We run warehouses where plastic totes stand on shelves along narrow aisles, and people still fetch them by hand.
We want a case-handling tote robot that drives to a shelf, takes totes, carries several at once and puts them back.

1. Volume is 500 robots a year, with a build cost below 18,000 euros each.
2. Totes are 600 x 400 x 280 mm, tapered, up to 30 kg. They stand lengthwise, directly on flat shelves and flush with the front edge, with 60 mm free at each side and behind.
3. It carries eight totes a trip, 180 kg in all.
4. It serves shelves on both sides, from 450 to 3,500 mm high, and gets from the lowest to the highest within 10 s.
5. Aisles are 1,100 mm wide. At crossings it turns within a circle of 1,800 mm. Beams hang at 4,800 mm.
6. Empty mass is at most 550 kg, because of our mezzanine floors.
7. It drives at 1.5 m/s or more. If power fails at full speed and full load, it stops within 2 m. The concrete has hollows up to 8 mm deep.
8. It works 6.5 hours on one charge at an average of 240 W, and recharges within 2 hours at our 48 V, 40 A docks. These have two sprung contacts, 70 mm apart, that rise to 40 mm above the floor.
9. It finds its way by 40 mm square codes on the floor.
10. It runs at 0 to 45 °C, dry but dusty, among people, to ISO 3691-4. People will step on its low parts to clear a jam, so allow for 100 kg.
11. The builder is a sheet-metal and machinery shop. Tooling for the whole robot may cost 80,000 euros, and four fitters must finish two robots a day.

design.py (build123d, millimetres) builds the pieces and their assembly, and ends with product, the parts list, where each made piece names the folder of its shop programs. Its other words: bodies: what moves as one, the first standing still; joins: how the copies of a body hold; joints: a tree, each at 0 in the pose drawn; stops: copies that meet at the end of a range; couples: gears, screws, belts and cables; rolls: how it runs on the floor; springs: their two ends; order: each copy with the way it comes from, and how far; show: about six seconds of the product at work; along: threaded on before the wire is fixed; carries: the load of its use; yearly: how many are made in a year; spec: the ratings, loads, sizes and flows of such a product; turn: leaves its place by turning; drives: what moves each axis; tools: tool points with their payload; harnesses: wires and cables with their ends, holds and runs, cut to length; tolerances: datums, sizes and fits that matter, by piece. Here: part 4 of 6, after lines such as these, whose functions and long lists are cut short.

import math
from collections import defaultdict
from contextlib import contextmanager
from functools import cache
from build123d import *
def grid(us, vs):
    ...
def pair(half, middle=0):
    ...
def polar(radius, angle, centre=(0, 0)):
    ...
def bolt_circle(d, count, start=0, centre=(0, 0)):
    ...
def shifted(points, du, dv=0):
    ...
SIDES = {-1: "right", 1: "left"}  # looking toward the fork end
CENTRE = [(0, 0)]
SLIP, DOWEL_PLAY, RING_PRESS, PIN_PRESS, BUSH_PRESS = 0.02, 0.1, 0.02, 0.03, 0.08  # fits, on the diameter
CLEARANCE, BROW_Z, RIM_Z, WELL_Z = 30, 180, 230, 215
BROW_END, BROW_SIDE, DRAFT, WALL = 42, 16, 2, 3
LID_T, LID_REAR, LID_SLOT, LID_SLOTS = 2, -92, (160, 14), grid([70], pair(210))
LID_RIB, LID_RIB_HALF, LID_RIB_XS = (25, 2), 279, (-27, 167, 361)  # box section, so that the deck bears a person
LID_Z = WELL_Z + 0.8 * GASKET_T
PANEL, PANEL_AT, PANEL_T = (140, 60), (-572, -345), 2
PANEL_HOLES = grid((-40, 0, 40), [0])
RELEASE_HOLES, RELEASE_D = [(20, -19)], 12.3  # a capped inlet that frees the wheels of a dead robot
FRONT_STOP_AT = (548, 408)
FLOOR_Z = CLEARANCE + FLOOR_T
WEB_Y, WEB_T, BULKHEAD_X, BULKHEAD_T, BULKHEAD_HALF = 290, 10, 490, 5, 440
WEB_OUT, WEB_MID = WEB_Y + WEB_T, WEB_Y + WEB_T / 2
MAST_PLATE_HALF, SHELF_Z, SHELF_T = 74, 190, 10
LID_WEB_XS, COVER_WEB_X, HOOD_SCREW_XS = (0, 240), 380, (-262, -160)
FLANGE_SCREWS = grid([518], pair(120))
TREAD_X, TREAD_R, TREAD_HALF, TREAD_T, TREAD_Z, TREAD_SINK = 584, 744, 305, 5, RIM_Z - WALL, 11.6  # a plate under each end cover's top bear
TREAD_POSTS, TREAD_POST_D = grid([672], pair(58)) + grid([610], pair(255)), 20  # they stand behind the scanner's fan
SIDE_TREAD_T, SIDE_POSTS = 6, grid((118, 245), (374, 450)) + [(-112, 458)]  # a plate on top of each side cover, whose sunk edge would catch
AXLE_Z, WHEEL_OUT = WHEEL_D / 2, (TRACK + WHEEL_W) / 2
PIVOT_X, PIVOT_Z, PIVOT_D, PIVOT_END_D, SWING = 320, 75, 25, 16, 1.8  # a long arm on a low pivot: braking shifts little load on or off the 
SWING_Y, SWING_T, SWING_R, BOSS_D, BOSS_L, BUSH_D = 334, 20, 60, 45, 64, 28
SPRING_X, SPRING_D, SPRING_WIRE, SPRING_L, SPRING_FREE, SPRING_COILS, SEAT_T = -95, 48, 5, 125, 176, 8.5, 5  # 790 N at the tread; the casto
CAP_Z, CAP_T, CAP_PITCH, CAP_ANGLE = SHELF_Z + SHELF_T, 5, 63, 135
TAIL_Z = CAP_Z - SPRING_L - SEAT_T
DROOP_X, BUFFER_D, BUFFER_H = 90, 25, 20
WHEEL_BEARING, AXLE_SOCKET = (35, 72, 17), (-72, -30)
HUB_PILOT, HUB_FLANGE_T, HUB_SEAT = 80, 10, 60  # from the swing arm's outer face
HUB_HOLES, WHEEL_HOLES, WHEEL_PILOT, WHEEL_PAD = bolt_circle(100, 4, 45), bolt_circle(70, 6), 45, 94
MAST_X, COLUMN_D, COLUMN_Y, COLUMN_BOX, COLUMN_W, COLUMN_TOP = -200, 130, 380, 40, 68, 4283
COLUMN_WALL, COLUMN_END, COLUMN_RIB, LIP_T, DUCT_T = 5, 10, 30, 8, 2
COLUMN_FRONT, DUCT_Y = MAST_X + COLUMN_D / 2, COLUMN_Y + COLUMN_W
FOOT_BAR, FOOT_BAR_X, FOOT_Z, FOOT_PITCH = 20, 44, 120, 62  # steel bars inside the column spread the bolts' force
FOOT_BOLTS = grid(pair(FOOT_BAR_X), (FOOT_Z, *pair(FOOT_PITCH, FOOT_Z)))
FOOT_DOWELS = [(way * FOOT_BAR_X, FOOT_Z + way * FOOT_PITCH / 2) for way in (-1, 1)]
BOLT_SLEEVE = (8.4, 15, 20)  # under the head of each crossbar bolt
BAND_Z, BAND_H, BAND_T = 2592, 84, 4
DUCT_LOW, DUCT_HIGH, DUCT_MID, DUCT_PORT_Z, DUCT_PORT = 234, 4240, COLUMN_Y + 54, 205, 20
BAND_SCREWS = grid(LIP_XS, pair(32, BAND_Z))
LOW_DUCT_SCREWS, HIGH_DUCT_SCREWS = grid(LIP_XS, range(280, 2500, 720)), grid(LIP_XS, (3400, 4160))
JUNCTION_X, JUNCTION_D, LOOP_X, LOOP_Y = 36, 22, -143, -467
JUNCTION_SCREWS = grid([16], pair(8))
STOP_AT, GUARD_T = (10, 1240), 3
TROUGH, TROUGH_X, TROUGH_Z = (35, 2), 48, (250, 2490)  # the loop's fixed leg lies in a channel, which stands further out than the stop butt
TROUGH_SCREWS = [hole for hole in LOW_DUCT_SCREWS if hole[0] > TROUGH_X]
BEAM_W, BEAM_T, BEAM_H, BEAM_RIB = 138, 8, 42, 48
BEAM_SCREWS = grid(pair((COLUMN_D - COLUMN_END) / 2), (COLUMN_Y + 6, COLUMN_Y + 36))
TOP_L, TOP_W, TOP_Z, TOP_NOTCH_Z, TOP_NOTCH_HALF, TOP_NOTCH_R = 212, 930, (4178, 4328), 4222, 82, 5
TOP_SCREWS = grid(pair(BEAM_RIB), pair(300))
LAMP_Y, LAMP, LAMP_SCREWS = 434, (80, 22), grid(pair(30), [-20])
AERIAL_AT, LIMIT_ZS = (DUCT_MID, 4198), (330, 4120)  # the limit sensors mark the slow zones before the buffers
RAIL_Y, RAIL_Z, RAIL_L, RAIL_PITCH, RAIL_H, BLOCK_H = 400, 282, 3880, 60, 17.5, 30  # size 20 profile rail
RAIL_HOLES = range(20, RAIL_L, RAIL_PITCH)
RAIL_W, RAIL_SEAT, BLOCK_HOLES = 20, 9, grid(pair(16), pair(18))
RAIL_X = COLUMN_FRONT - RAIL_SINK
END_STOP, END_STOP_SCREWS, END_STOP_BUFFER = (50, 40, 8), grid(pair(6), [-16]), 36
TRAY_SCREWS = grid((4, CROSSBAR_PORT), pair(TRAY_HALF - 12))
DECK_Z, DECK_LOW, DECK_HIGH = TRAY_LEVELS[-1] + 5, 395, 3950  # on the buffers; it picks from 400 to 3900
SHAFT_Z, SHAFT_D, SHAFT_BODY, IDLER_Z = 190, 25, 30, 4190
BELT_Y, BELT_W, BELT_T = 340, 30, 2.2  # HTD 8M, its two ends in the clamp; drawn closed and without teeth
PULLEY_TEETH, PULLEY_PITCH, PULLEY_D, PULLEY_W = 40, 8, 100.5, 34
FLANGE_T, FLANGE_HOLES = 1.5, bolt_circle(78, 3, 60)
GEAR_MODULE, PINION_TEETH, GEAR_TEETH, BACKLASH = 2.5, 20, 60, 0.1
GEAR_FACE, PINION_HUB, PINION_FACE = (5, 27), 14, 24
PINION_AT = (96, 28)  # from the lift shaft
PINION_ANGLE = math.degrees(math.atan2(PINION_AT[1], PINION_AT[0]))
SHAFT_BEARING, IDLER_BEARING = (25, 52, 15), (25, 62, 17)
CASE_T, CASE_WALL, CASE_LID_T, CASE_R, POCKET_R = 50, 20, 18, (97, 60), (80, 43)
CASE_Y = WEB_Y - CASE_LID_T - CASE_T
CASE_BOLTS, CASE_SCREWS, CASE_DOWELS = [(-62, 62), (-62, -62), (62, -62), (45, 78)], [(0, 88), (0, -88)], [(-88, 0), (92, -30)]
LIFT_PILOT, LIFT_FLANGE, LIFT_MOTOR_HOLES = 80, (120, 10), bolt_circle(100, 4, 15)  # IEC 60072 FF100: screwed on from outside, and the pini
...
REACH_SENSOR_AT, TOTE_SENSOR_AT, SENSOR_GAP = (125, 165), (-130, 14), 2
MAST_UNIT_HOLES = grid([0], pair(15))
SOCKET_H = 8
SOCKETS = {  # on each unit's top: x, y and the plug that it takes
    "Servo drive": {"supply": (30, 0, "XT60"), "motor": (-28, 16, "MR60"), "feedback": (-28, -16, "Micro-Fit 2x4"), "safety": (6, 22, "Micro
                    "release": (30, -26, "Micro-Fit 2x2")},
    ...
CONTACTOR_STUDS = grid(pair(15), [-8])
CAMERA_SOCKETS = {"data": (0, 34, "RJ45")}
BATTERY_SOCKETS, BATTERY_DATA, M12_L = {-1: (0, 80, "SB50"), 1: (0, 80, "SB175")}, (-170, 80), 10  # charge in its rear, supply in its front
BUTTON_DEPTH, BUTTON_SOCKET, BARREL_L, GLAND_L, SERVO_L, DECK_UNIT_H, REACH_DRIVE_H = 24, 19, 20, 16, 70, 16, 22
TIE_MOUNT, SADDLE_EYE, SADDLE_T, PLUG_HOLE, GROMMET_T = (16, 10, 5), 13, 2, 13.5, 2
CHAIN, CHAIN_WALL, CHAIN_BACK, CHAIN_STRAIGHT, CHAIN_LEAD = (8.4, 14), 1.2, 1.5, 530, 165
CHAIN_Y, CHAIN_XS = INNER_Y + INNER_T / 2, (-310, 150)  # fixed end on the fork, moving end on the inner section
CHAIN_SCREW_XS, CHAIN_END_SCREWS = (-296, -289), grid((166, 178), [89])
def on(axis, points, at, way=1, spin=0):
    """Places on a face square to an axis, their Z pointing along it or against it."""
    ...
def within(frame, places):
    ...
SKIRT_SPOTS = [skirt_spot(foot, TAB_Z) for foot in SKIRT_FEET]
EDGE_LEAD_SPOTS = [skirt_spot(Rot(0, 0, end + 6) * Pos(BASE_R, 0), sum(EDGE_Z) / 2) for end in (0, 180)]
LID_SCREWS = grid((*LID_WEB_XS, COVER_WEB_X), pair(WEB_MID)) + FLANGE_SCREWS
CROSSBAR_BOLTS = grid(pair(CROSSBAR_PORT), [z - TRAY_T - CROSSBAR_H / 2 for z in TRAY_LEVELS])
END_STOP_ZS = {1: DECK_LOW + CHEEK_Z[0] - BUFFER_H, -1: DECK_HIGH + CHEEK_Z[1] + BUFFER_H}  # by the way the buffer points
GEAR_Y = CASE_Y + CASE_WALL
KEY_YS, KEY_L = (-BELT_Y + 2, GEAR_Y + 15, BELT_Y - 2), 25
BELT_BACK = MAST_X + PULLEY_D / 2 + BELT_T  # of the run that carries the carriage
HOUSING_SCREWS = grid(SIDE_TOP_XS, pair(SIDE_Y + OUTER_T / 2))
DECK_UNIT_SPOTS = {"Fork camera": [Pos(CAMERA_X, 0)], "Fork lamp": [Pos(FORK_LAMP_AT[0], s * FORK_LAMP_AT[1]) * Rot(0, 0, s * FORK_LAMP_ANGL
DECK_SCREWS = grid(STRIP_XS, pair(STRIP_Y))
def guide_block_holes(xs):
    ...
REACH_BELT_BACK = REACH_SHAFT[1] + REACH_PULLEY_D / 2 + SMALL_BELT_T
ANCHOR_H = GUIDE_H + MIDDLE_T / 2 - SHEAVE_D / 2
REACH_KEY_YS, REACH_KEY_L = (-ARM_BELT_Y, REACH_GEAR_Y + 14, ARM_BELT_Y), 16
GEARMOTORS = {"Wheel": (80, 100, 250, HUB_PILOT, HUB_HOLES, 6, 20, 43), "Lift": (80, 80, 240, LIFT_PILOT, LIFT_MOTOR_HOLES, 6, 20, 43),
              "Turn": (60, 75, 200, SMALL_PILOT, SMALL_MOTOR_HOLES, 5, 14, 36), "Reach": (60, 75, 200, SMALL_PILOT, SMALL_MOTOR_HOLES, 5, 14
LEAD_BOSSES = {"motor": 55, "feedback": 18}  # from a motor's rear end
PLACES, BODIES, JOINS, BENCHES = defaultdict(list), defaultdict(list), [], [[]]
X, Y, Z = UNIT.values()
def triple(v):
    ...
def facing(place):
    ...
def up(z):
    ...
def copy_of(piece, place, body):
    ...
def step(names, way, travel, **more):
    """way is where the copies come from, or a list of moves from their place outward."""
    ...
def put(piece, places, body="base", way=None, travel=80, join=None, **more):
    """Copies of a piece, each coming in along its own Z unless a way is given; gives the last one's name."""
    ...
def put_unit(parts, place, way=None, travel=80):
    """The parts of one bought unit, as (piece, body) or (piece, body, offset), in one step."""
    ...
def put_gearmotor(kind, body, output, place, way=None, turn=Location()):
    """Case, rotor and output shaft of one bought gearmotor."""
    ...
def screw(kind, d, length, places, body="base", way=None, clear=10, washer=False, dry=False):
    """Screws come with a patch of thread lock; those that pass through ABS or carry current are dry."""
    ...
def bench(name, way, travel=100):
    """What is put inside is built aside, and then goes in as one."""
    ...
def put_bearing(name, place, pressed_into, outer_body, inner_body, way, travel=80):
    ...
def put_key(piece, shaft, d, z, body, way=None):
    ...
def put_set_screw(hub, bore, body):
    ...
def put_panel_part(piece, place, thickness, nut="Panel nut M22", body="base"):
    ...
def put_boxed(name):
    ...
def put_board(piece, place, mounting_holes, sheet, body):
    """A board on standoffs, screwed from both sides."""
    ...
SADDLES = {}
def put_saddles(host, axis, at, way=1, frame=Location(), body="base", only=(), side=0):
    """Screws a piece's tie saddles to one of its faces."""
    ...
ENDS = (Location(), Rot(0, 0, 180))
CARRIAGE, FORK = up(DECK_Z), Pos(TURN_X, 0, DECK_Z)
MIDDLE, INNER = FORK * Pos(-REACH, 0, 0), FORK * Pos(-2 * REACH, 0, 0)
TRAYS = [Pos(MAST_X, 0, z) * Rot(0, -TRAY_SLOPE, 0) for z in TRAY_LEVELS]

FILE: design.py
def fit_wheel_drive(s, side):
    arm, wheel, out = f"{side} swing arm", f"{side} wheel", Y * s
    (hub,), (pivot,) = on("y", [(0, AXLE_Z)], s * (SWING_Y + SWING_T / 2), s), on("y", [(PIVOT_X, PIVOT_Z)], 0, s)
    spring = Pos(SPRING_X, s * SWING_Y, 0)
    with bench(arm, [X * 92, Z * 100, out * 220]):
        plate = put("Swing arm", Pos(0, s * SWING_Y, AXLE_Z), arm)
        boss = put("Pivot boss", pivot * up(SWING_Y - BOSS_L / 2), arm, join=(plate, "weld"))
        put("Pivot bush", [pivot * up(SWING_Y) * Rot(turn, 0, 0) * up(BOSS_L / 2) for turn in (0, 180)], arm, join=(boss, "press"))
        put("Spring seat", spring * up(TAIL_Z), arm)
        screw("Cap", 6, 20, spring * up(TAIL_Z + 12), arm)
    put("Pivot pin", pivot * up(WEB_OUT), travel=200)
    put("End washer", pivot * up(WEB_Y) * Rot(180, 0, 0))
    screw("Button", 8, 20, pivot * up(WEB_Y - WASHER_T) * Rot(180, 0, 0))
    put("Buffer", [Pos(DROOP_X, s * SWING_Y, FLOOR_Z), Pos(0, s * SWING_Y, SHELF_Z) * Rot(180, 0, 0)], way=out, travel=180)
    screw("Cap", 6, 20, on("z", [(0, s * SWING_Y)], SHELF_Z + SHELF_T))
    screw("Button", 6, 16, on("z", [(DROOP_X, s * SWING_Y)], CLEARANCE, -1))
    put("Suspension spring", spring * up(TAIL_Z + SEAT_T), arm, travel=SPRING_FREE)
    cap = spring * up(CAP_Z) * Rot(0, 0, s * CAP_ANGLE)
    put("Spring cap", cap)
    screw("Hexagon", 6, 60, within(cap, on("z", bolt_circle(CAP_PITCH, 2), CAP_T)))
    with bench(f"{side} hub", out, 180):
        put("Wheel hub", hub, arm)
        rings = [put_bearing("Wheel bearing", hub * up(HUB_SEAT - k * WHEEL_BEARING[2]), None, arm, wheel, -out) for k in (1, 2)]
        axle = put("Wheel axle", hub * up(HUB_SEAT), wheel)
        JOINS.extend([ring, axle, "press"] for ring in rings)
        put("Circlip 35", hub * up(HUB_SEAT - 2 * WHEEL_BEARING[2] - 1.55), wheel, -out)
        put("Hub spacer", hub * up(3.05 - SWING_T), arm, -out)
    put_gearmotor("Wheel", arm, wheel, hub * up(-SWING_T), [out * -82, Z * 260])
    screw("Cap", 6, 40, within(hub, on("z", HUB_HOLES, HUB_FLANGE_T)), arm)
    (face,) = on("y", [(0, AXLE_Z)], s * WHEEL_OUT, s)
    with bench(wheel, out, 140):
        put("Tyre", face, wheel, join=(put("Wheel centre", face, wheel), "overmould"))
    screw("Cap", 8, 20, within(face, on("z", WHEEL_HOLES, 0)), wheel)


CONTACT_STUDS = []


def fit_base_electrics():
    with bench("electronics", Z, 260):
        put("Electronics plate", up(PLATE_Z - PLATE_T))
        put_saddles("Electronics plate", "z", PLATE_Z)
        for name in PLATE_UNITS:
            put_boxed(name)
        put_board("Power board", Pos(*POWER_BOARD_AT, PLATE_Z), POWER_BOARD_HOLES, PLATE_T, "base")
        put("Plate spacer", on("z", TRAY_POSTS, FLOOR_Z), way=-Z)
    screw("Cap", 6, 20, on("z", TRAY_POSTS, PLATE_Z))
    put("Camera bracket", Location(), travel=260)
    screw("Button", 5, 10, on("z", CAMERA_FOOT, FLOOR_Z + BRACKET_T))
    for name in FLOOR_UNITS:
        put_boxed(name)
    charge = Pos(CHARGE_X, 0, FLOOR_Z)
    with bench("charging contacts", [Z * 20, X * -260]):
        put("Contact block", charge)
        put("Compression limiter", within(charge, on("z", CHARGE_HOLES, 0)))
        for y in pair(CONTACT_Y):
            put("Charging contact", charge * Pos(0, y), way=-Z)
            screw("Cap", 6, 20, within(charge * Pos(0, y), on("z", CONTACT_SCREWS, CHARGE_T)), washer=True)
            post = charge * Pos(CONTACT_POST_X, y)
            put("Contact post", post)
            put("Conical washer", post * up(CONTACT_POST[2]))
            CONTACT_STUDS.append(screw("Cap", 6, 25, post * up(CONTACT_POST[2] + CONE_WASHER[2]), dry=True))
    screw("Cap", 6, 20, within(charge, on("z", CHARGE_SCREWS, CHARGE_T)), washer=True)
    for k, end in enumerate(ENDS):
        bracket = end * Pos(SCANNER_X, 0, 0)
        with bench(f"scanner {k + 1}", Z, 200):
            put("Scanner bracket", bracket)
            put("Laser scanner", bracket * up(SCANNER_Z), way=end.x_axis.direction)
            screw("Button", 5, 10, within(bracket * up(SCANNER_Z), on("x", SCANNER_HOLES, -BRACKET_T, -1)))
        screw("Button", 5, 10, within(bracket, on("z", SCANNER_FOOT, FLOOR_Z + BRACKET_T)))
        put("Tread post", within(end, on("z", TREAD_POSTS, FLOOR_Z)), travel=200)
        screw("Button", 5, 20, within(end, on("z", TREAD_POSTS, CLEARANCE, -1)))
    for way, wall in ((-1, "Bulkhead-2"), (1, "Cross member-1")):
        put("Battery pad", on("x", [(0, BATTERY_PAD_Z)], BATTERY_X + way * BATTERY[0] / 2, way), way=[X * -20 * way, Z * 120], join=(wall, "glue"))
    put("Battery", Pos(BATTERY_X, 0, FLOOR_Z), travel=260)
    put("Battery strap", up(FLOOR_Z), travel=260)
    screw("Cap", 6, 10, on("z", STRAP_SCREWS, FLOOR_Z + STRAP_T))


def put_flanges(pulley, body):
    for turn in (0, 180):
        face = pulley * Rot(turn, 0, 0) * up(PULLEY_W / 2)
        put("Pulley flange", face, body)
        screw("Button", 4, 8, within(face, on("z", FLANGE_HOLES, FLANGE_T)), body)


def fit_lift_drive():
    body, origin, lid_y = "lift shaft", Pos(MAST_X, 0, SHAFT_Z), CASE_Y + CASE_T
    (shaft,), (motor,) = within(origin, on("y", CENTRE, 0, 1, -PINION_ANGLE)), within(origin, on("y", [PINION_AT], CASE_Y, 1, 90))
    meshed = Rot(0, 0, 180 / PINION_TEETH - PINION_ANGLE - 90)
    pinion = motor * meshed * up(CASE_WALL + GEAR_FACE[0] - 1 - PINION_HUB)
    flange, insert = origin * on("y", CENTRE, -WEB_Y)[0], up(WEB_Y - FLANGE_UNIT_YS[1]) * Rot(0, 0, 90)
    with bench("lift drive", Z, 220):
        case = put("Gear case", origin * Pos(0, CASE_Y, 0))
        tight = (put("Lift shaft", shaft, body, -Y, 160), "press")
        JOINS.append([put_bearing("Shaft bearing", shaft * up(GEAR_Y - SHAFT_BEARING[2]), None, "base", body, Y, 140), *tight])
        put_key("Key 8x7", shaft, SHAFT_D, KEY_YS[1], body, [shaft.x_axis.direction * 12, Y * 120])
        put("Lift gear", shaft * up(GEAR_Y), body, travel=130, join=tight)
        JOINS.append([put_bearing("Shaft bearing", shaft * up(lid_y), None, "base", body, Y, 100), *tight])
        put("Dowel 6x20", within(origin, on("y", CASE_DOWELS, lid_y - 12)), join=(case, "press"))
        put("Gear case lid", origin * Pos(0, lid_y, 0), way=Y, travel=100)
        screw("Cap", 6, 65, within(origin, on("y", CASE_SCREWS, CASE_Y, -1)))
        put("Axle spacer", shaft * up(HUB_Y - SPACER_L), body)
        put_unit([("Flange bearing housing", "base"), ("Flange bearing inner ring", body, insert)], flange, -Y, 120)
        for s, side in SIDES.items():
            end = shaft * Rot(90 - 90 * s, 0, 0)
            put_key("Key 8x7", shaft, SHAFT_D, s * KEY_YS[2], body)
            with bench(f"{side} lift pulley", Y * s):
                put("Lift pulley", end * up(BELT_Y), body)
                put_flanges(end * up(BELT_Y), body)
            put("End washer", end * up(BELT_Y + PULLEY_W / 2), body)
            screw("Button", 8, 20, end * up(BELT_Y + PULLEY_W / 2 + WASHER_T), body)
            put_set_screw(end * up(HUB_SCREW_Y), SHAFT_D - SLIP, body)
    screw("Cap", 8, 80, within(origin, on("y", CASE_BOLTS, CASE_Y, -1)), way=[Y * -90, X * -25, Z * 220])
    screw("Cap", 12, 30, within(origin, on("y", FLANGE_UNIT_HOLES, 13 - WEB_Y)), washer=True)
    put_set_screw(flange * insert * up(FLANGE_UNIT_SCREW), SHAFT_D - SLIP, body)  # locked last, where it has come to lie
    with bench("lift motor", [Y * -60, Z * 200]):
        put_gearmotor("Lift", "base", "lift pinion", motor, turn=meshed)
        put("Lift pinion", pinion, "lift pinion")
        put_set_screw(pinion * up(PINION_HUB / 2), 20, "lift pinion")
    lowest, *others = within(motor, on("z", LIFT_MOTOR_HOLES, -LIFT_FLANGE[1], -1))
    screw("Cap", 6, 20, lowest, way=[Y * -30, X * -50, Z * 200])
    screw("Cap", 6, 20, others, way=[Y * -30, Z * 200])


def raise_column(s, side):
    wall = COLUMN_Y + COLUMN_WALL
    with bench(f"{side} column", Y * s, 140):
        upright = put(f"{side.title()} column", Pos(MAST_X, 0, 0))
        put("Column grommet", on("x", [(s * DUCT_MID, DUCT_PORT_Z)], COLUMN_FRONT - LIP_T), travel=20, join=(upright, "snap"))
        for (x, z), turn in zip(FOOT_DOWELS, (180, 0)):
            bar = put("Foot bar", Pos(MAST_X + s * x, s * (wall + FOOT_BAR / 2), FOOT_Z) * Rot(0, turn, 0), way=-Z, travel=180)
            put("Dowel 10x35", on("y", [(MAST_X + s * x, z)], s * (wall + FOOT_BAR), -s), join=(bar, "press"))
        put_saddles("Column", "y", s * (COLUMN_Y + COLUMN_BOX), s, Pos(MAST_X, 0, 0), side=s)
        (rail,) = on("x", [(s * RAIL_Y, RAIL_Z)], RAIL_X)
        put("Lift rail", rail)
        screw("Cap", 5, 20, within(rail, on("z", grid([0], RAIL_HOLES), RAIL_SEAT)))
        for z in BLOCK_ZS:
            put("Lift block", on("x", [(s * RAIL_Y, DECK_Z + z)], RAIL_X), "carriage", Z, 760)
        for way, z in END_STOP_ZS.items():
            stop = Pos(COLUMN_FRONT, s * RAIL_Y, z) * Rot(90 - 90 * way, 0, 0)
            put("End stop", stop, way=X)
            screw("Button", 6, 20, within(stop, on("x", END_STOP_SCREWS, END_STOP[2])))
            put("Buffer", stop * Pos(END_STOP_BUFFER, 0), way=X)
            screw("Button", 6, 16, within(stop, on("z", [(END_STOP_BUFFER, 0)], -END_STOP[2], -1)))
        units = [("Aerial", place) for place in on("x", [(s * AERIAL_AT[0], AERIAL_AT[1])], COLUMN_FRONT - COLUMN_D, -1)]
        units += [("Limit sensor", place) for place in on("x", grid([DUCT_MID], LIMIT_ZS), COLUMN_FRONT) if s > 0]
        for piece, place in units:
            put(piece, place)
            screw("Button", 4, 10, within(place, on("z", MAST_UNIT_HOLES, EAR_T)))
    screw("Cap", 12, 40, on("y", shifted(FOOT_BOLTS, MAST_X), s * (wall + FOOT_BAR), s), clear=COLUMN_W)


def close_mast():
    put("Crossbar", TRAYS, way=-X, travel=120)
    for s in SIDES:
        seats = on("y", shifted(CROSSBAR_BOLTS, MAST_X), s * (COLUMN_Y + COLUMN_WALL), s)
        put("Bolt sleeve", seats)
        screw("Cap", 8, 40, [seat * up(BOLT_SLEEVE[2]) for seat in seats], clear=COLUMN_W)
    with bench("mast head", Z, 200):
        put("Top beam", Pos(MAST_X, 0, COLUMN_TOP))
        for s, side in SIDES.items():
            body, (axle,), hangers = f"{side} tension pulley", on("y", [(MAST_X, IDLER_Z)], s * BELT_Y, s), shifted(YOKE_SCREWS, MAST_X, s * BELT_Y)
            inward = axle * Rot(180, 0, 0)
            screw("Hexagon", 8, 40, on("z", hangers, COLUMN_TOP + BEAM_T))  # they draw the yoke up against the belt
            put("Lock nut", on("z", hangers, COLUMN_TOP, -1))
            with bench(f"{side} tensioner", -Z):
                put("Tension yoke", Pos(MAST_X, s * BELT_Y, IDLER_Z) * ENDS[s < 0])
                with bench(body, X):
                    pulley = put("Tension pulley", axle, body)
                    for place in (axle, inward):
                        put_bearing("Pulley bearing", place, pulley, body, "base", facing(place))
                    put_flanges(axle, body)
                    put("Idler spacer", inward * up(IDLER_BEARING[2]))
                put("Tension axle", axle)
                put("End washer", inward * up(YOKE[0] / 2))
                screw("Button", 8, 20, inward * up(YOKE[0] / 2 + WASHER_T))
    screw("Cap", 6, 20, on("z", [(MAST_X + x, s * y) for s in SIDES for x, y in BEAM_SCREWS], COLUMN_TOP + BEAM_T))
    for end in ENDS:
        lamp = Pos(MAST_X, 0, COLUMN_TOP + BEAM_T) * end * Pos(0, LAMP_Y)
        put("Status lamp", lamp)
        screw("Button", 4, 10, within(lamp, on("z", LAMP_SCREWS, EAR_T)))


TURN_MOTOR = CARRIAGE * Pos(*TURN_MOTOR_AT, TURN_PLATE_Z + TURN_PLATE_T) * Rot(180, 0, 90)
TURN_DRIVE = CARRIAGE * on("y", [TURN_DRIVE_AT], -CHEEK_Y[1] - SIDE_T, -1)[0]


def fit_carriage():
    body, under = "carriage", CARRIER_Z - CARRIER_T
    with bench(body, X, 200):
        weld = (put("Carriage beam", CARRIAGE * Pos(CARRIER_X + CARRIER_TUBE[0] / 2, 0, under - CARRIER_TUBE[1] / 2), body), "weld")
        plate = put("Carriage plate", CARRIAGE * up(CARRIER_Z), body, join=weld)
        for s in SIDES:
            put("Carriage rib", CARRIAGE * Pos(0, s * RIB_Y, under), body, -Z, join=(plate, "weld"))
            side = put("Carriage side", CARRIAGE * Pos(0, s * (CHEEK_Y[1] + SIDE_T / 2), 0), body, Y * s, join=weld)
            JOINS.append([put("Carriage cheek", CARRIAGE * Pos(CHEEK_X + CHEEK_T / 2, 0, 0) * ENDS[s < 0], body, -X, join=weld), side, "weld"])
        put("Rib edge strip", within(CARRIAGE, on("y", [(RIB_PORT_X, under)], RIB_T / 2 - RIB_Y, -1)), body, travel=20, join=("Carriage rib-1", "snap"))
        put_saddles("Carriage plate", "z", under, -1, CARRIAGE, body)
        put_saddles("Carriage side", "y", -CHEEK_Y[1] - SIDE_T, -1, CARRIAGE, body)
    for s in SIDES:
        screw("Cap", 5, 16, on("x", [hole for z in BLOCK_ZS for hole in shifted(BLOCK_HOLES, s * RAIL_Y, DECK_Z + z)], CARRIER_X), body, washer=True)
        put("Lift belt", on("y", [(MAST_X, SHAFT_Z)], s * BELT_Y, -1), in_place="threaded")
        (clamp,) = on("x", [(s * BELT_Y, DECK_Z + CLAMP_Z)], CHEEK_X, -1)
        put("Lift belt clamp", clamp, body, Z, 200)
        put("Lift clamp plate", clamp * up(CHEEK_X - BELT_BACK + BELT_T), body, [X * -5, Y * -100 * s])
        screw("Cap", 6, 65, within(clamp, on("z", CLAMP_HOLES, -CHEEK_T, -1)), body)
    seat = FORK * up(CARRIER_Z - SPOT_FACE_DEPTH)
    put("Bearing seat grommet", seat * up(-SEAT_SPIGOT), body, join=(put("Bearing seat", seat, body), "snap"))
    put_unit([("Turn bearing inner ring", body), ("Turn bearing outer ring", "fork")], FORK * up(TURN_BEARING_Z))
    screw("Cap", 8, 30, within(FORK, on("z", INNER_RING_HOLES, under, -1)), body)
    with bench("turn ring", Z):  # its dowels are pressed in over an anvil, so that no force goes through the bearing
        ring = put("Turn ring", FORK * up(FORK_Z[0]), "fork")
        put("Dowel 6x12", within(FORK, on("z", RING_DOWELS, FORK_Z[0] - RING_FLANGE)), "fork", join=(ring, "press"))
    put("Turn stop", within(CARRIAGE, on("z", TURN_STOPS, CARRIER_Z)), body)
    screw("Button", 8, 30, within(CARRIAGE, on("z", TURN_STOPS, CARRIER_Z + DOG_H)), body)
    put("Turn home sensor", CARRIAGE * Pos(*TURN_SENSOR_AT, CARRIER_Z), body)
    screw("Button", 3, 12, within(CARRIAGE, on("z", shifted(FLAT_SENSOR_HOLES, *TURN_SENSOR_AT), CARRIER_Z + 6)), body)
    put("Turn drive", TURN_DRIVE, body)
    screw("Button", 5, 12, within(TURN_DRIVE, on("z", TURN_DRIVE_HOLES, -SIDE_T, -1)), body)
    motor = CARRIAGE * Pos(*TURN_MOTOR_AT)
    put("Motor spacer", within(motor, on("z", TURN_POSTS, CARRIER_Z)), body)
    with bench("turn motor", [X * 3, Z * 35, X * 200]):
        put_gearmotor("Turn", body, "turn pulley", TURN_MOTOR)
        put("Turn motor plate", motor * up(TURN_PLATE_Z), body, -Z)
        screw("Button", 5, 16, within(TURN_MOTOR, on("z", SMALL_MOTOR_HOLES, TURN_PLATE_T)), body)
        pulley = TURN_MOTOR * up(TURN_PLATE_Z + TURN_PLATE_T - TURN_BELT_Z)
        put("Turn pulley", pulley, "turn pulley")
        put_set_screw(pulley, 14, "turn pulley")
    screw("Cap", 6, 45, within(motor, on("z", TURN_POSTS, TURN_PLATE_Z + TURN_PLATE_T)), body)
    put("Turn belt", CARRIAGE * up(TURN_BELT_Z), body, in_place="wound")  # endless: it lies slack round the ring before the motor goes in


def knuckle(s):
    return INNER * on("x", [(s * FINGER_Y, FINGER_Z)], INNER_X[0], 1, 90 - 90 * s)[0]


def fit_finger(s, side):
    body, arm, front = f"{side} finger", "inner arms", knuckle(s)
    with bench(f"{side} finger drive", Y * s):
        housing = put("Finger housing", front, arm)
        put("Finger bush", [front * Rot(180, 0, 0), front * up(KNUCKLE_SEAT)], arm, join=(housing, "press"))
        with bench(f"{side} finger servo", X):
            put_unit([("Finger servo", arm), ("Finger servo shaft", body)], front * up(KNUCKLE[0]))
            put("Finger shaft", front, body, -X)
            screw("Set", 3, 4, within(front, on("x", [(0, KNUCKLE_SEAT + 8)], 6.5)), body)
        screw("Button", 3, 10, within(front, on("z", SERVO_SCREWS, KNUCKLE[0] + 3)), arm)
        finger = put("Finger", front * up(FINGER_PIN) * Rot(0, 0, 90 - 90 * s), body, -X)
        put("Dowel 3x18", within(front, on("x", [(0, FINGER_PIN)], -9)), body, join=(finger, "press"))
    screw("Button", 4, 12, within(INNER, on("y", shifted(KNUCKLE_SCREWS, INNER_X[0], FINGER_Z), s * INNER_Y, -s)), arm)


def put_reach_bearing(plate, face, way):
    """Its flange lies on the plate's face; retaining compound holds it on the shaft."""
    (place,) = within(FORK, on("y", [REACH_SHAFT], face - 4.5 * way, way))
    JOINS.append([put_bearing("Reach bearing", place, plate, "fork", "reach shaft", Y * way), "Reach shaft-1", "glue"])


def build_arm(s, side):
    """One telescopic arm: outer, middle and inner section, and the belt that doubles the stroke."""
    out, middle_faces = Y * s, {-s: MIDDLE_Y, s: MIDDLE_Y + MIDDLE_T}
    put_reach_bearing(put("Outer section", FORK * Pos(0, s * (SIDE_Y + OUTER_T / 2), 0), "fork"), s * SIDE_Y, -s)
    put("Arm block", within(FORK, on("y", grid(OUTER_BLOCK_XS, [GUIDE_Z]), s * middle_faces[s], s)), "fork", -out)
    screw("Button", 3, 12, within(FORK, on("y", guide_block_holes(OUTER_BLOCK_XS), s * (SIDE_Y + OUTER_T), s)), "fork", washer=True)
    with bench(f"{side} middle section", -X, 320):
        body = "middle arms"
        put("Middle section", MIDDLE * Pos(0, s * ARM_BELT_Y, 0), body)
        for way, y in middle_faces.items():
            rail = MIDDLE * on("y", [(GUIDE_X, GUIDE_Z)], s * y, way, 90 + 90 * way)[0]
            put("Arm rail", rail, body)
            screw("Cap", 3, 12, within(rail, on("z", grid(GUIDE_HOLES, [0]), GUIDE_SEAT)), body)
        dog = MIDDLE * on("y", [(ARM_DOG_X, ARM_STOP_Z)], s * middle_faces[s], s)[0]
        put("Arm stop", dog, body)
        screw("Button", 8, 16, dog * up(-MIDDLE_T) * Rot(180, 0, 0), body)
        screw("Cap", 6, 8, within(MIDDLE, on("y", INNER_STOPS, s * MIDDLE_Y, -s)), body)
        clamp = MIDDLE * Pos(REACH_CLAMP_X, s * ARM_BELT_Y, MIDDLE_Z[0]) * Rot(180, 0, 0)
        put("Reach belt clamp", clamp, body)
        screw("Cap", 4, 16, within(clamp, on("z", REACH_CLAMP_SCREWS, MIDDLE_Z[0] - REACH_BELT_BACK - 5)), body)
        for end, x in zip(("front", "rear"), SHEAVE_XS):
            sheave = MIDDLE * Pos(x, s * ARM_BELT_Y, FLAT_BELT_Z)
            put_unit([("Sheave stud", body), ("Sheave", f"{side} {end} sheave")], sheave)
            screw("Button", 4, 20, sheave * up(6.2), body)
        put("Doubling belt", MIDDLE * Pos(0, s * ARM_BELT_Y, FLAT_BELT_Z), body, in_place="wound")
    put("Arm stop", within(FORK, on("y", ARM_STOPS, s * SIDE_Y, -s)), "fork", [Z * -35, X * -30, Z * -120])
    screw("Button", 8, 16, within(FORK, on("y", ARM_STOPS, s * (SIDE_Y + OUTER_T), s)), "fork")
    with bench(f"{side} inner section", -X, 320):
        body = "inner arms"
        put(f"{side.title()} inner section", INNER * Pos(0, s * (INNER_Y + INNER_T / 2), 0), body)
        put("Arm block", within(INNER, on("y", grid(INNER_BLOCK_XS, [GUIDE_Z]), s * MIDDLE_Y, -s)), body, out)
        screw("Button", 3, 10, within(INNER, on("y", guide_block_holes(INNER_BLOCK_XS), s * INNER_Y, -s)), body, washer=True)
        put_saddles("Inner section", "y", s * (INNER_Y + INNER_T), s, INNER, body, side=s)
        fit_finger(s, side)
    fixed, sliding = within(FORK, on("y", grid(ANCHOR_XS["outer"], [ANCHOR_Z]), s * SIDE_Y, -s, 90 - 90 * s))
    (inner,) = within(INNER, on("y", grid(ANCHOR_XS["inner"], [ANCHOR_Z]), s * (INNER_Y + INNER_T), s, 90 + 90 * s))
    for piece, anchor, body, wall in (("Belt anchor", fixed, "fork", OUTER_T), ("Sliding anchor", sliding, "fork", 0), ("Belt anchor", inner, "inner arms", INNER_T)):
        put(piece, anchor, body, Z)
        put("Anchor plate", anchor * up(ANCHOR_H), body, Z)
        screw("Button", 3, 20 if wall else 12, within(anchor, on("z", ANCHOR_SCREWS, -wall, -1)), body)
    screw("Cap", 4, 60, within(fixed, on("x", [DRAW_SCREW_AT], -s * ANCHOR_L / 2, -s)), "fork")  # drawn up to 120 N in the belt
    screw("Button", 3, 16, within(sliding, on("z", ANCHOR_LOCKS, -OUTER_T, -1)), "fork", washer=True)
    idler = FORK * on("y", [(REACH_IDLER_X, REACH_SHAFT[1])], s * ARM_BELT_Y, -s, 90 - 90 * s)[0]
    put_unit([("Reach idler stud", "fork"), ("Reach idler", f"{side} reach idler")], idler)
    screw("Button", 8, 40, idler * Pos(0, ECCENTRIC, 12), "fork")


REACH_MOTOR = FORK * on("y", [(REACH_MOTOR_X, REACH_SHAFT[1])], REACH_MOTOR_Y, 1, -90)[0]
FORK_BOARD_PLACE, REACH_DRIVE = within(FORK, on("x", [FORK_BOARD_AT, REACH_DRIVE_AT], NOSE_WALL_X + NOSE_WALL_T))
REACH_SENSOR, TOTE_SENSOR = FORK * on("x", [REACH_SENSOR_AT], NOSE_WALL_X, -1)[0], FORK * on("x", [TOTE_SENSOR_AT], NOSE_STEP[0], -1)[0]


def build_reach_drive():
    body, (shaft,), meshed = "reach shaft", within(FORK, on("y", [REACH_SHAFT], 0)), Rot(0, 0, 180 / REACH_TEETH)
    pinion = REACH_MOTOR * meshed * up(REACH_GEAR_Y - REACH_MOTOR_Y)
    put_reach_bearing(put("Reach motor plate", FORK * Pos(REACH_MOTOR_X, REACH_MOTOR_Y), "fork"), REACH_MOTOR_Y + REACH_PLATE_T, 1)
    put_gearmotor("Reach", "fork", "reach pinion", REACH_MOTOR, -Y, meshed)
    screw("Button", 5, 20, within(REACH_MOTOR, on("z", SMALL_MOTOR_HOLES, REACH_PLATE_T)), "fork")
    put("Reach pinion", pinion, "reach pinion")
    put_set_screw(pinion * up(REACH_HUB / 2), 14, "reach pinion")
    put("Reach shaft", shaft, body, -Y, 200)
    put_key("Key 4x4", shaft, REACH_SHAFT_D, REACH_KEY_YS[1], body, [X * 6, Z * 60])
    put("Reach gear", shaft * up(REACH_GEAR_Y), body, travel=180)
    put_set_screw(shaft * up(REACH_GEAR_Y + REACH_HUB / 2), REACH_SHAFT_D - SLIP, body)
    for s in SIDES:
        pulley = shaft * Rot(90 - 90 * s, 0, 0) * up(ARM_BELT_Y)
        put_key("Key 4x4", shaft, REACH_SHAFT_D, s * ARM_BELT_Y, body)
        put("Reach pulley", pulley, body)
        put_set_screw(pulley, REACH_SHAFT_D - SLIP, body)


def pin_to_fork_plate(piece, points):
    put("Dowel 4x16", within(FORK, on("z", points, FORK_Z[0] + 16, -1)), "fork", join=(f"{piece}-{len(PLACES[piece])}", "press"))

def build_fork():
    body = "fork"
    put("Fork plate grommet", FORK * up(FORK_Z[0]), body, join=(put("Fork plate", FORK, body), "snap"))
    put_saddles("Fork plate", "z", FORK_PLATE_Z, 1, FORK, body)
    dog = FORK * on("z", [polar(DOG_R, DOG_ANGLE)], FORK_Z[0], -1)[0]
    put("Turn dog", dog, body)
    screw("Button", 8, 30, dog * up(DOG_H), body)
    for s, side in SIDES.items():
        with bench(f"{side} arm", Y * s):
            build_arm(s, side)
        pin_to_fork_plate("Outer section", grid(SIDE_DOWEL_XS, [s * (SIDE_Y + OUTER_T / 2)]))
        screw("Button", 5, 16, within(FORK, on("z", grid(SIDE_FOOT_XS, [s * (SIDE_Y + OUTER_T / 2)]), FORK_Z[0], -1)), body)
        if s < 0:
            with bench("reach drive", [Y * 14, Z * 240]):
                build_reach_drive()
    for s in SIDES:
        put("Reach belt", FORK * on("y", CENTRE, s * ARM_BELT_Y, -1)[0], body, in_place="threaded")
        jaw = MIDDLE * Pos(REACH_CLAMP_X, s * ARM_BELT_Y, REACH_BELT_BACK - SMALL_BELT_T) * Rot(180, 0, 0)
        put("Reach clamp plate", jaw, "middle arms", Y * -s)
        screw("Cap", 3, 12, within(jaw, on("z", REACH_JAW_SCREWS, REACH_JAW_T)), "middle arms")
    for s in SIDES:
        lane = Pos(0, s * CHAIN_Y)
        step([copy_of("Energy chain", FORK * lane, body), copy_of("Energy chain end", INNER * lane, "inner arms")], None, 0, in_place="threaded")  # one chain
        screw("Button", 3, 8, within(FORK * lane, on("z", grid(CHAIN_SCREW_XS, [0]), FORK_PLATE_Z + CHAIN_BACK)), body)
        screw("Button", 3, 8, within(INNER * lane, on("y", CHAIN_END_SCREWS, -s * CHAIN[0] / 2, -s)), "inner arms")
    put("Push bar", INNER, "inner arms", [X * 30, Z * 140])
    for s in SIDES:
        screw("Button", 4, 8, within(INNER, on("y", PUSH_SCREWS, s * (INNER_Y - PUSH_T), -s)), "inner arms")
    pin_to_fork_plate("Reach motor plate", shifted(REACH_PLATE_DOWELS, REACH_MOTOR_X, REACH_MOTOR_Y))
    screw("Button", 5, 16, within(FORK, on("z", shifted(REACH_PLATE_SCREWS, REACH_MOTOR_X, REACH_MOTOR_Y), FORK_Z[0], -1)), body)
    with bench("nose", [X * -80, Z * 240]):
        put("Nose wall", FORK, body)
        put_board("Fork board", FORK_BOARD_PLACE, FORK_BOARD_HOLES, NOSE_WALL_T, body)
        put("Reach drive", REACH_DRIVE, body)
        screw("Button", 3, 6, within(REACH_DRIVE, on("z", REACH_DRIVE_HOLES, -NOSE_WALL_T, -1)), body)
        put_panel_part("Reach home sensor", REACH_SENSOR, NOSE_WALL_T, "Sensor nut M12", body)
        put("Sensor nut M12", REACH_SENSOR, body)
        put_panel_part("Tote sensor", TOTE_SENSOR, NOSE_WALL_T, "Sensor nut M12", body)
    screw("Button", 4, 10, within(FORK, on("z", NOSE_WALL_SCREWS, FORK_PLATE_Z + NOSE_WALL_T)), body)
    for piece, spots in DECK_UNIT_SPOTS.items():
        for place in within(FORK * up(FORK_PLATE_Z), spots):
            put(piece, place, body)
            screw("Button", 3, 10, within(place, on("z", DECK_UNIT_HOLES, EAR_T)), body)


def fit_fork():
    with bench("fork", [Z * 30, X * 900]):
        build_fork()
    screw("Cap", 8, 30, within(FORK, on("z", OUTER_RING_HOLES, FORK_PLATE_Z)), "fork")


def close_fork():
    body = "fork"
    put("Deck spacer", within(FORK, on("z", DECK_SCREWS, FORK_PLATE_Z)), body, travel=240)
    put("Fork deck", FORK, body, travel=240)
    put("Wear strip", within(FORK, on("z", grid([0], pair(STRIP_Y)), 0)), body, travel=240)
    screw("Countersunk", 4, 30, within(FORK, on("z", DECK_SCREWS, -0.22)), body)
    put("Fork housing", FORK, body, travel=240)
    screw("Button", 4, 12, within(FORK, on("z", HOUSING_SCREWS, FORK_Z[1])), body, dry=True)


def column_stop(s):
    return on("y", [(MAST_X + STOP_AT[0], STOP_AT[1])], s * (DUCT_Y + DUCT_T), s, 90 + 90 * s)[0]


STOP_PLACES = [Pos(*FRONT_STOP_AT, RIM_Z), *[column_stop(s) * up(GUARD_T) for s in SIDES]]


def close_mast_covers():
    for s, side in SIDES.items():
        cover, face = Pos(MAST_X, s * (DUCT_Y + DUCT_T / 2), 0), s * (DUCT_Y + DUCT_T)
        with bench(f"{side} duct cover", Y * s):
            put("Lower duct cover", cover)
            put("Stop guard", column_stop(s))
            put_panel_part("Stop button", STOP_PLACES[1 + (s > 0)], GUARD_T + DUCT_T)
        put("Upper duct cover", cover, way=Y * s)
        screw("Button", 4, 10, on("y", shifted([hole for hole in LOW_DUCT_SCREWS + HIGH_DUCT_SCREWS if s > 0 or hole not in TROUGH_SCREWS], MAST_X), face, s))
        put(f"{side.title()} band", Pos(MAST_X, face, 0) * ENDS[s > 0], way=Y * s)
        screw("Button", 4, 14, on("y", shifted(BAND_SCREWS, MAST_X), face + s * BAND_T, s))
    put("Loop trough", Pos(MAST_X + TROUGH_X, -DUCT_Y - DUCT_T - TROUGH[0] / 2) * Rot(0, 0, -90), way=-Y)
    screw("Button", 4, 12, on("y", shifted(TROUGH_SCREWS, MAST_X), -DUCT_Y - DUCT_T - TROUGH[1], -1), clear=TROUGH[0])
    band_y = -DUCT_Y - DUCT_T - BAND_T
    put("Loop junction", on("y", [(MAST_X + JUNCTION_X, BAND_Z)], band_y, -1))
    screw("Button", 4, 8, on("y", shifted(JUNCTION_SCREWS, MAST_X, BAND_Z), band_y - EAR_T, -1))
    put("Top housing", Pos(MAST_X, 0, 0), travel=180)
    screw("Button", 4, 12, on("z", shifted(TOP_SCREWS, MAST_X), TOP_Z[1]), dry=True)
    put("Tray", TRAYS, way=[Z * 10, X * -200])
    screw("Button", 6, 10, [place for tray in TRAYS for place in within(tray, on("z", TRAY_SCREWS, 0))], clear=50)


PANEL_PLACES = dict(zip(("Start button", "Reset button", "Sounder"), on("z", shifted(PANEL_HOLES, *PANEL_AT), RIM_Z + PANEL_T)))
(RELEASE_PLACE,) = on("z", shifted(RELEASE_HOLES, *PANEL_AT), RIM_Z + PANEL_T)


def close_base():
    for end in ENDS:
        put("Tread plate", end * up(TREAD_Z))
        screw("Countersunk", 5, 16, within(end, on("z", TREAD_POSTS, TREAD_Z - 0.2)))
    for s, side in SIDES.items():
        put(f"{side.title()} side cover", Location(), way=Y * s, travel=240)
        posts = [(x, s * y) for x, y in SIDE_POSTS]
        put("Side post", on("z", posts, FLOOR_Z), travel=200)
        screw("Button", 5, 20, on("z", posts, CLEARANCE, -1))
        put("Side tread", Pos(0, 0, RIM_Z + SIDE_TREAD_T / 2) * Rot(90 - 90 * s, 0, 0), way=[Z * 12, Y * 240 * s])
        screw("Button", 5, 16, on("z", posts, RIM_Z + SIDE_TREAD_T))
    for end, name in zip(ENDS, ("Front cover", "Rear cover")):
        with bench(name.lower(), [end.x_axis.direction * 10, Z * 210, end.x_axis.direction * 600]):
            cover = put(name, Location())
            for strip in ("Safety edge", "Right kick strip", "Left kick strip"):
                put(strip, end, way=end.x_axis.direction, travel=340, join=(cover, "glue"))
            if name == "Front cover":
                put_panel_part("Stop button", STOP_PLACES[0], WALL)
            else:
                put("Control panel", Pos(*PANEL_AT, RIM_Z))
                put_panel_part("Brake release socket", RELEASE_PLACE, PANEL_T + WALL, "Sensor nut M12")
                for piece, place in PANEL_PLACES.items():
                    put_panel_part(piece, place, PANEL_T + WALL)
    screw("Button", 5, 10, SKIRT_SPOTS + on("z", grid([-COVER_WEB_X], pair(WEB_MID)) + [(-x, y) for x, y in FLANGE_SCREWS], WELL_Z), dry=True)
    put("Isolator cap", Pos(BATTERY_X, ISOLATOR_Y, WELL_Z), travel=20, join=("Rear cover-1", "snap"))
    put("Lid gasket", up(WELL_Z))
    with bench("deck lid", Z):
        lid = put("Deck lid", up(LID_Z))
        cups = [put("Slot cup", place, way=-Z, join=(lid, "weld")) for place in on("z", LID_SLOTS, LID_Z)]
        ribs = [put("Lid rib", Pos(x, 0, LID_Z - LID_RIB[0] / 2), way=-Z, join=(lid, "weld")) for x in LID_RIB_XS]
        JOINS.extend([cup, rib, "weld"] for cup in cups for rib in ribs[:2])
    screw("Button", 5, 12, on("z", LID_SCREWS, LID_Z + LID_T), clear=70, dry=True)


# ---------------------------------------------------------------- wiring
# BAT   48 V, 80 A fuse in the battery: power board, contactor, both converters (5 A fuses); charged with 40 A through the two contacts under the floor,
#       which the battery's management board switches on when the computer asks
# BUS   48 V behind the contactor, precharged through a relay and 47 ohms: wheel drives, lift drive and braking chopper (30 A fuses), up the mast the turn and reach drives (15 A)
# +24V  converter, 6 A, through the fuse block: safety controller (5 A), whose short-circuit-proof outputs feed scanners, edges, stops, panel, lamps, limits, the contactor's coil,
#       the logic and brakes of three drives, and FINGERS; up the mast (2 A) the fork board and the logic and brakes of two drives
# +12V  converter, 5 A: computer, which feeds the floor camera and the inertial unit, and reads the battery and both scanners
# Each servo drive runs one motor with its encoder and brake. The fork board runs both fingers, camera, lamps and sensors.
# Stops, edges and scanners end at the safety controller. It has the drives ramp down, then drops both channels of their safe torque off, FINGERS and the contactor,
# whose mirror contact it reads before a restart. It chooses the scanners' fields by the wheels' speed.
# It limits the reach current by height to 800 N m: the tips have their full 400 N up to 2 m and 200 N at 4 m. The drive starts up at the lowest limit, and stops when it stalls.
# RELEASE  24 V, 0.8 A from a service pack at the panel's capped socket: it lifts both wheel brakes, and never the lift's, so that a dead robot can be pushed.
# CAN runs as a twisted pair from the safety controller through four drives to the fork board, and from there to the reach drive.

HARNESSES = []
FREE_LENGTHS = {  # between ends and holds, in the order of each harness's runs
    "Inertial unit and battery data": [150, 125, 215, 145, 90, 90, 150, 150],
    "Battery lead": [178, 121, 145, 93, 80],
    "Charging lead": [170, 170],
    "Lead to contactor": [110],
    "Lead from contactor": [130],
    "Right drive supply": [230],
    "Lift drive supply": [135],
    "Left drive supply": [210],
    "Chopper lead": [160],
    "Supply of 24 V": [160],
    "Supply of 12 V": [245],
    "Computer supply": [135],
    "Fuse block supply": [85],
    "Controller supply": [125, 75, 140],
    "Right wheel motor": [110],
    "Right wheel encoder and brake": [240],
    "Lift motor": [255],
    "Lift encoder and brake": [290],
    "Left wheel motor": [130],
    "Left wheel encoder and brake": [225],
    "Coils": [165, 240],
    "Right drive safety": [470],
    "Lift drive safety": [375],
    "Left drive safety": [360],
    "Bus to left drive": [305],
    "Bus to lift drive": [130],
    "Bus to right drive": [130],
    "Computer link": [135],
    "Floor camera": [355],
    "Front scanner": [230, 225, 115, 120],
    "Front edge": [190, 375],
    "Front stop": [160, 355],
    "Rear": [175, 195, 85, 215, 380, 125, 225, 155, 300, 215, 245, 400, 265, 115, 100, 115, 125, 270, 295],
    "Right column": [200, 220, 245, 250, 230, 330, 140, 285, 200, 195, 340, 165, 340, 340, 340, 340, 340, 340, 340, 340, 340, 340, 340, 185, 135, 140, 200],
    "Left column": [165, 180, 210, 195, 395, 200, 195, 340, 165, 340, 340, 340, 340, 340, 340, 340, 340, 340, 340, 340, 250, 100, 135, 140, 200],
    "Hanging loop": [2515],
    "Turn motor": [65],
    "Turn feedback": [55],
    "Fork feed": [95, 132, 136, 200, 255, 300, 275, 90, 115, 215, 165, 145, 160],
    "Reach motor": [40],
    "Reach feedback": [39],
    "Reach bus": [160],
    "Reach home sensor": [100],
    "Tote sensor": [175, 165],
    "Right arm": [320, 320, 190, 180, 270, 65, 322, 675, 100, 178, 135],
    "Left arm": [270, 275, 270, 190, 180, 270, 65, 322, 675, 100, 178, 135, 100],
}
THREADED = {"fitted_in_place": True}  # screw terminals and coax plugs go on once the lead is threaded
CORE_COLOURS = ("brown", "blue", "white", "black", "grey", "pink", "green", "yellow", "red")
SCANNER_CORES = {"FIELD_A1": "white", "+24V": "brown", "FIELD_A2": "green", "FIELD_B1": "yellow", "OSSD1": "grey", "OSSD2": "pink", "GND": "blue", "FIELD_B2": "red"}  # pins 1 to 8 of its A-coded M12
STO = ("STO1", "STO2")
STOP_NETS, SENSOR_NETS, CAN = ("TEST1", "STOP1", "TEST2", "STOP2"), ("+24V", "GND"), ("CANH", "CANL")
ENCODER, BRAKE, SERIAL = ("+5V", "0V", "DATA+", "DATA-"), ("BRAKE+", "BRAKE-"), ("+24V", "GND", "RS_A", "RS_B")


def plug(copy, kind, at, out, row=X):
    return {"on": copy, "by": kind, "at": triple(at), "out": triple(out), "row": triple(row)}


def lead(copy, at, out):
    return plug(copy, "lead", at, out, Y if abs(out.X) > 0.7 else X)


def spot(frame, *point):
    return (frame * Pos(*point)).position


def socket(unit, name, number=1):
    (_, _, high), places = UNITS[unit]
    x, y, kind = SOCKETS[unit][name]
    return plug(f"{unit}-{number}", kind, spot(Pos(places[number - 1]), x, y, UNIT_ZS[unit] + high + SOCKET_H), Z) | {"keyed": f"coded and labelled {name}"}


def safety(name):
    return socket("Safety controller", name) | THREADED


def power_port(name):
    return {"board": "Power board-1", "ref": POWER_PORTS[name][0], "out": triple(Z), "keyed": f"labelled {name}"}


def power_stud(name, out):
    return {"board": "Power board-1", "ref": POWER_PORTS[name][0], "by": "ring M5", "out": triple(out), "row": triple(Z)}


def stop_plug(number):
    place = STOP_PLACES[number - 1]
    return plug(f"Stop button-{number}", "M8 4", spot(place, 0, -11, -BUTTON_SOCKET), -place.y_axis.direction)


def fork_port(name):
    return {"board": "Fork board-1", "ref": FORK_PORTS[name][0], "out": triple(X), "keyed": f"labelled {name}"}


def motor_lead(kind, number, boss):
    size, _, length = GEARMOTORS[kind][:3]
    place = PLACES[f"{kind} gearmotor"][number - 1]
    return lead(f"{kind} gearmotor-{number}", spot(place, size / 2 + 6, 0, LEAD_BOSSES[boss] - length), place.x_axis.direction)


def tied(mount, place, bundle):
    return {"tie": mount, "at": triple(spot(place, 0, 0, TIE_MOUNT[2] + bundle / 2)), "along": triple(place.x_axis.direction)}


def tie(host, at, normal, along, bundle, body="base", way=None):
    """A cable tie on a mount that is stuck to a face."""
    place = Plane(at, along, normal).location
    return tied(put("Tie mount", place, body, way, 20, (host, "glue")), place, bundle)


def saddle(name, bundle, side=0):
    return tied(*SADDLES[name, side], bundle)


def cable(kind, d, start, end, nets, amps=0.1, pins=None, colours=CORE_COLOURS):
    pins = pins or [(k + 1, k + 1) for k in range(len(nets))]
    return {"kind": kind, "d": d, "from": start, "to": end, "cores": [[net, str(a), str(b), colour, amps] for net, (a, b), colour in zip(nets, pins, colours)]}


def signal_cable(start, end, nets, amps=0.1):
    return cable(f"{len(nets)}x0.25 cable", 3.4 + 0.2 * len(nets), start, end, nets, amps)


def ready_made(kind, d, start="a", end="b"):
    return {"kind": kind, "d": d, "from": start, "to": end, "amps": 0.1}


def supply(net, size, amps, plus=("a.1", "b.1"), minus=("a.2", "b.2")):
    return [[net, *plus, f"{size} red", amps], ["GND", *minus, f"{size} black", amps]]


def singles(nets, size, amps, end="b", first=(1, 1)):
    return [[net, f"a.{first[0] + k}", f"{end}.{first[1] + k}", f"{size} {CORE_COLOURS[k]}", amps] for k, net in enumerate(nets)]


def harness(name, ends, holds, runs, wires=(), cables=()):
    """A run lists ends, holds and points on the way, and last its cover if it has one."""
    lengths, laid = iter(FREE_LENGTHS.get(name, ())), []
    for run in runs:
        *stations, last, more = run if isinstance(run[-1], dict) else (*run, {})
        laid.append({"via": [item for s in stations for item in ([s, next(lengths, 0)] if isinstance(s, str) else [triple(s)])] + [last], **more})
    HARNESSES.append({"name": name, "after": BENCHES[0][-1]["put"][-1], "ends": ends, "holds": holds, "runs": laid, "wires": list(wires), "cables": list(cables)})


def link(name, start, end, way, wires=(), cables=(), **more):
    """A harness without branches: its way is a list of points and ties."""
    holds = {f"t{k}": station for k, station in enumerate(way) if isinstance(station, dict)}
    harness(name, {"a": start, "b": end}, holds, [["a", *[f"t{k}" if f"t{k}" in holds else station for k, station in enumerate(way)], "b", more]], wires, cables)


BRAID = {"cover": "braid"}
MAIN, HEAVY, XT60_POLES = "AWG6 silicone", "AWG12 silicone", (("a.2", "b.2"), ("a.1", "b.1"))
AMPS = {name: amps for name, (amps, _) in BRANCHES.items()}


def battery_plug(way, y, z, kind):
    return plug("Battery-1", kind, (BATTERY_X + way * BATTERY[0] / 2, y, FLOOR_Z + z), X * way, Y)


def wire_power():
    battery, bus_amps = {way: battery_plug(way, *port) for way, port in BATTERY_SOCKETS.items()}, sum(AMPS[name] for name in POWER_OUTLETS)
    harness("Battery lead", {"a": battery[1], "plus": power_stud("plus", polar(1, 202)), "minus": power_stud("minus", -X)}, {name: saddle(name, 14) for name in ("battery", "camera", "p1")},
            [["a", "battery", "camera", (55, 72, 62), "p1", BRAID], ["p1", "plus"], ["p1", "minus"]], supply("BAT", MAIN, round(sum(AMPS.values())), ("a.2", "plus.1"), ("a.1", "minus.1")))
    rings = {side: plug(CONTACT_STUDS[s > 0], "ring M6", (CHARGE_X + CONTACT_POST_X, s * CONTACT_Y, FLOOR_Z + CONTACT_POST[2]), Y * s, Z) | {"after": "@charging contacts"} for s, side in SIDES.items()}
    harness("Charging lead", {"a": battery[-1], **rings}, {}, [["a", (-550, s * 38, 116), (-550, s * 82, 86), side] for s, side in SIDES.items()],
            supply("CHARGE", "AWG8 silicone", 40, ("a.2", "left.1"), ("a.1", "right.1")))
    (_, _, high), (contactor,) = UNITS["Contactor"]
    for (name, net, colour), stud in zip((("to contactor", "BAT", "red"), ("from contactor", "BUS", "orange")), CONTACTOR_STUDS):
        link(f"Lead {name}", power_stud(name, Y), plug("Contactor-1", "ring M6", spot(Pos(contactor), *stud, PLATE_Z + high + SOCKET_H), -Y, Z), [], [[net, "a.1", "b.1", f"{MAIN} {colour}", bus_amps]])
    for number, (name, over) in enumerate((("right", -100), ("lift", 5), ("left", 110)), 1):
        link(f"{name.title()} drive supply", power_port(name), socket("Servo drive", "supply", number), [(184, over, 145)], supply(name.upper(), HEAVY, AMPS[name], *XT60_POLES))
    link("Chopper lead", power_port("chopper"), socket("Braking chopper", "supply"), [(212, 120, 140)], supply("CHOPPER", HEAVY, AMPS["chopper"], *XT60_POLES))
    link("Supply of 24 V", power_port("24 V"), socket("Converter 24 V", "in"), [(230, -125, 122)], supply("CONV24", "AWG18", AMPS["24 V"]))
    link("Supply of 12 V", power_port("12 V"), socket("Converter 12 V", "in"), [(275, -100, 125), (385, -190, 128)], supply("CONV12", "AWG18", AMPS["12 V"]))
    link("Computer supply", socket("Converter 12 V", "out"), socket("Computer", "supply"), [(438, -160, 140)], supply("+12V", "AWG18", 2.5))
    link("Fuse block supply", socket("Converter 24 V", "out"), socket("Fuse block", "in"), [(278, -182, 125)], supply("+24V", "AWG18", 5))
    link("Controller supply", socket("Fuse block", "controller"), safety("supply"), [(312, -132, 108), saddle("p2", 5), saddle("p3", 5), (335, 48, 128)], supply("+24V", "AWG18", 3.9))
    motors = {"Right wheel": ("Wheel", 1, 19, [(72, -135, 128), (88, -152, 140)], [(82, -96, 130), (88, -135, 178), (93, -185, 160)]),
              "Lift": ("Lift", 1, 25, [(-70, 48, 138), (30, 48, 138), (72, 26, 144)], [(-85, -25, 135), (-35, -50, 130), (30, -50, 138), (68, -28, 150)]),
              "Left wheel": ("Wheel", 2, 19, [(66, 142, 122), (80, 182, 142)], [(82, 93, 130), (90, 112, 178), (94, 155, 165)])}
    for drive, (name, (kind, number, amps, power_way, feedback_way)) in enumerate(motors.items(), 1):
        link(f"{name} motor", motor_lead(kind, number, "motor"), socket("Servo drive", "motor", drive), power_way, singles("UVW", HEAVY, amps), **BRAID)
        link(f"{name} encoder and brake", motor_lead(kind, number, "feedback"), socket("Servo drive", "feedback", drive), feedback_way, cables=[cable("6x0.14 screened cable", 5, "a", "b", ENCODER + BRAKE, 0.4)])


def patch_cable(start="a", end="b"):
    return ready_made("Cat6 slim patch cable", 4, start, end)


def wire_controls():
    patch, drive = [patch_cable()], lambda name, number: socket("Servo drive", name, number)
    harness("Coils", {"a": safety("coil"), "b": socket("Contactor", "coil"), "c": power_port("precharge")}, {}, [["a", (310, 218, 162), "b"], ["a", (328, 150, 145), (292, 55, 120), "c"]],
            cables=[signal_cable("a", "b", ("COIL", "GND", "TEST1", "MIRROR"), 0.3), cable("2x0.25 cable", 3.8, "a", "c", ("PILOT", "PRECHARGE"), 0.01, [(5, 1), (6, 2)])])
    for number, (name, way) in enumerate((("right", [(315, 115, 160), (165, -115, 160)]), ("lift", [(350, 115, 168), (175, 42, 160)]), ("left", [(350, 172, 170), (175, 196, 160)])), 1):
        link(f"{name.title()} drive safety", safety(f"{name} drive"), drive("safety", number), way, cables=[signal_cable("a", "b", SENSOR_NETS + STO + ("SPEED_A", "SPEED_B"), 0.6)])
    link("Bus to left drive", safety("drives"), drive("in", 3), [(325, 228, 172), (175, 232, 168)], cables=patch)
    link("Bus to lift drive", drive("out", 3), drive("in", 2), [(134, 90, 160)], cables=patch)
    link("Bus to right drive", drive("out", 2), drive("in", 1), [(134, -90, 160)], cables=patch)
    link("Computer link", socket("Computer", "safety"), safety("computer"), [(444, 18, 170)], cables=patch)
    y, z, kind = CAMERA_SOCKETS["data"]
    link("Floor camera", plug("Floor camera-1", kind, (UNITS["Floor camera"][0][0] / 2, y, CAMERA_Z + z), X, Y), socket("Computer", "camera"), [(180, -28, 172), (330, -46, 164)], cables=patch)


def wire_floor():
    """It goes in before the lift drive covers it."""
    harness("Inertial unit and battery data", {"a": socket("Inertial unit", "data"), "b": socket("Computer", "imu"), "c": battery_plug(1, *BATTERY_DATA, "M12 4"), "d": socket("Computer", "battery")},
            {"data": saddle("data", 4), **{name: saddle(name, 7) for name in ("imu", "p4", "p5", "p6")}},
            [["a", (-105, -68, 92), "imu"], ["c", "data", (-100, -115, 45), "imu"], ["imu", (55, -70, 60), "p4", "p5", "p6", BRAID], ["p6", (330, -92, 115), (348, -84, 142), "b"], ["p6", (330, -104, 115), (348, -105, 142), "d"]],
            cables=[signal_cable("a", "b", ENCODER), cable("2x2x0.25 CAN cable", 4.2, "c", "d", ("BMS_H", "BMS_L", "CHARGE_ON", "0V"))])


def scanner_ends(k, end):
    """Both plugs of a scanner, and where their cables go."""
    plugs = {name: plug(f"Laser scanner-{k + 1}", kind, spot(ENDS[k], SCANNER_X - M12_L, y, SCANNER_Z), -ENDS[k].x_axis.direction, Y) for name, (y, kind) in SCANNER_SOCKETS.items()}
    return {"a": safety(f"{end} scanner"), "d": socket("Computer", f"{end} scanner"), **plugs}


def edge_lead(k):
    return plug(f"Safety edge-{k + 1}", "M8 3", EDGE_LEAD_SPOTS[k].position, -facing(EDGE_LEAD_SPOTS[k]), EDGE_LEAD_SPOTS[k].x_axis.direction)
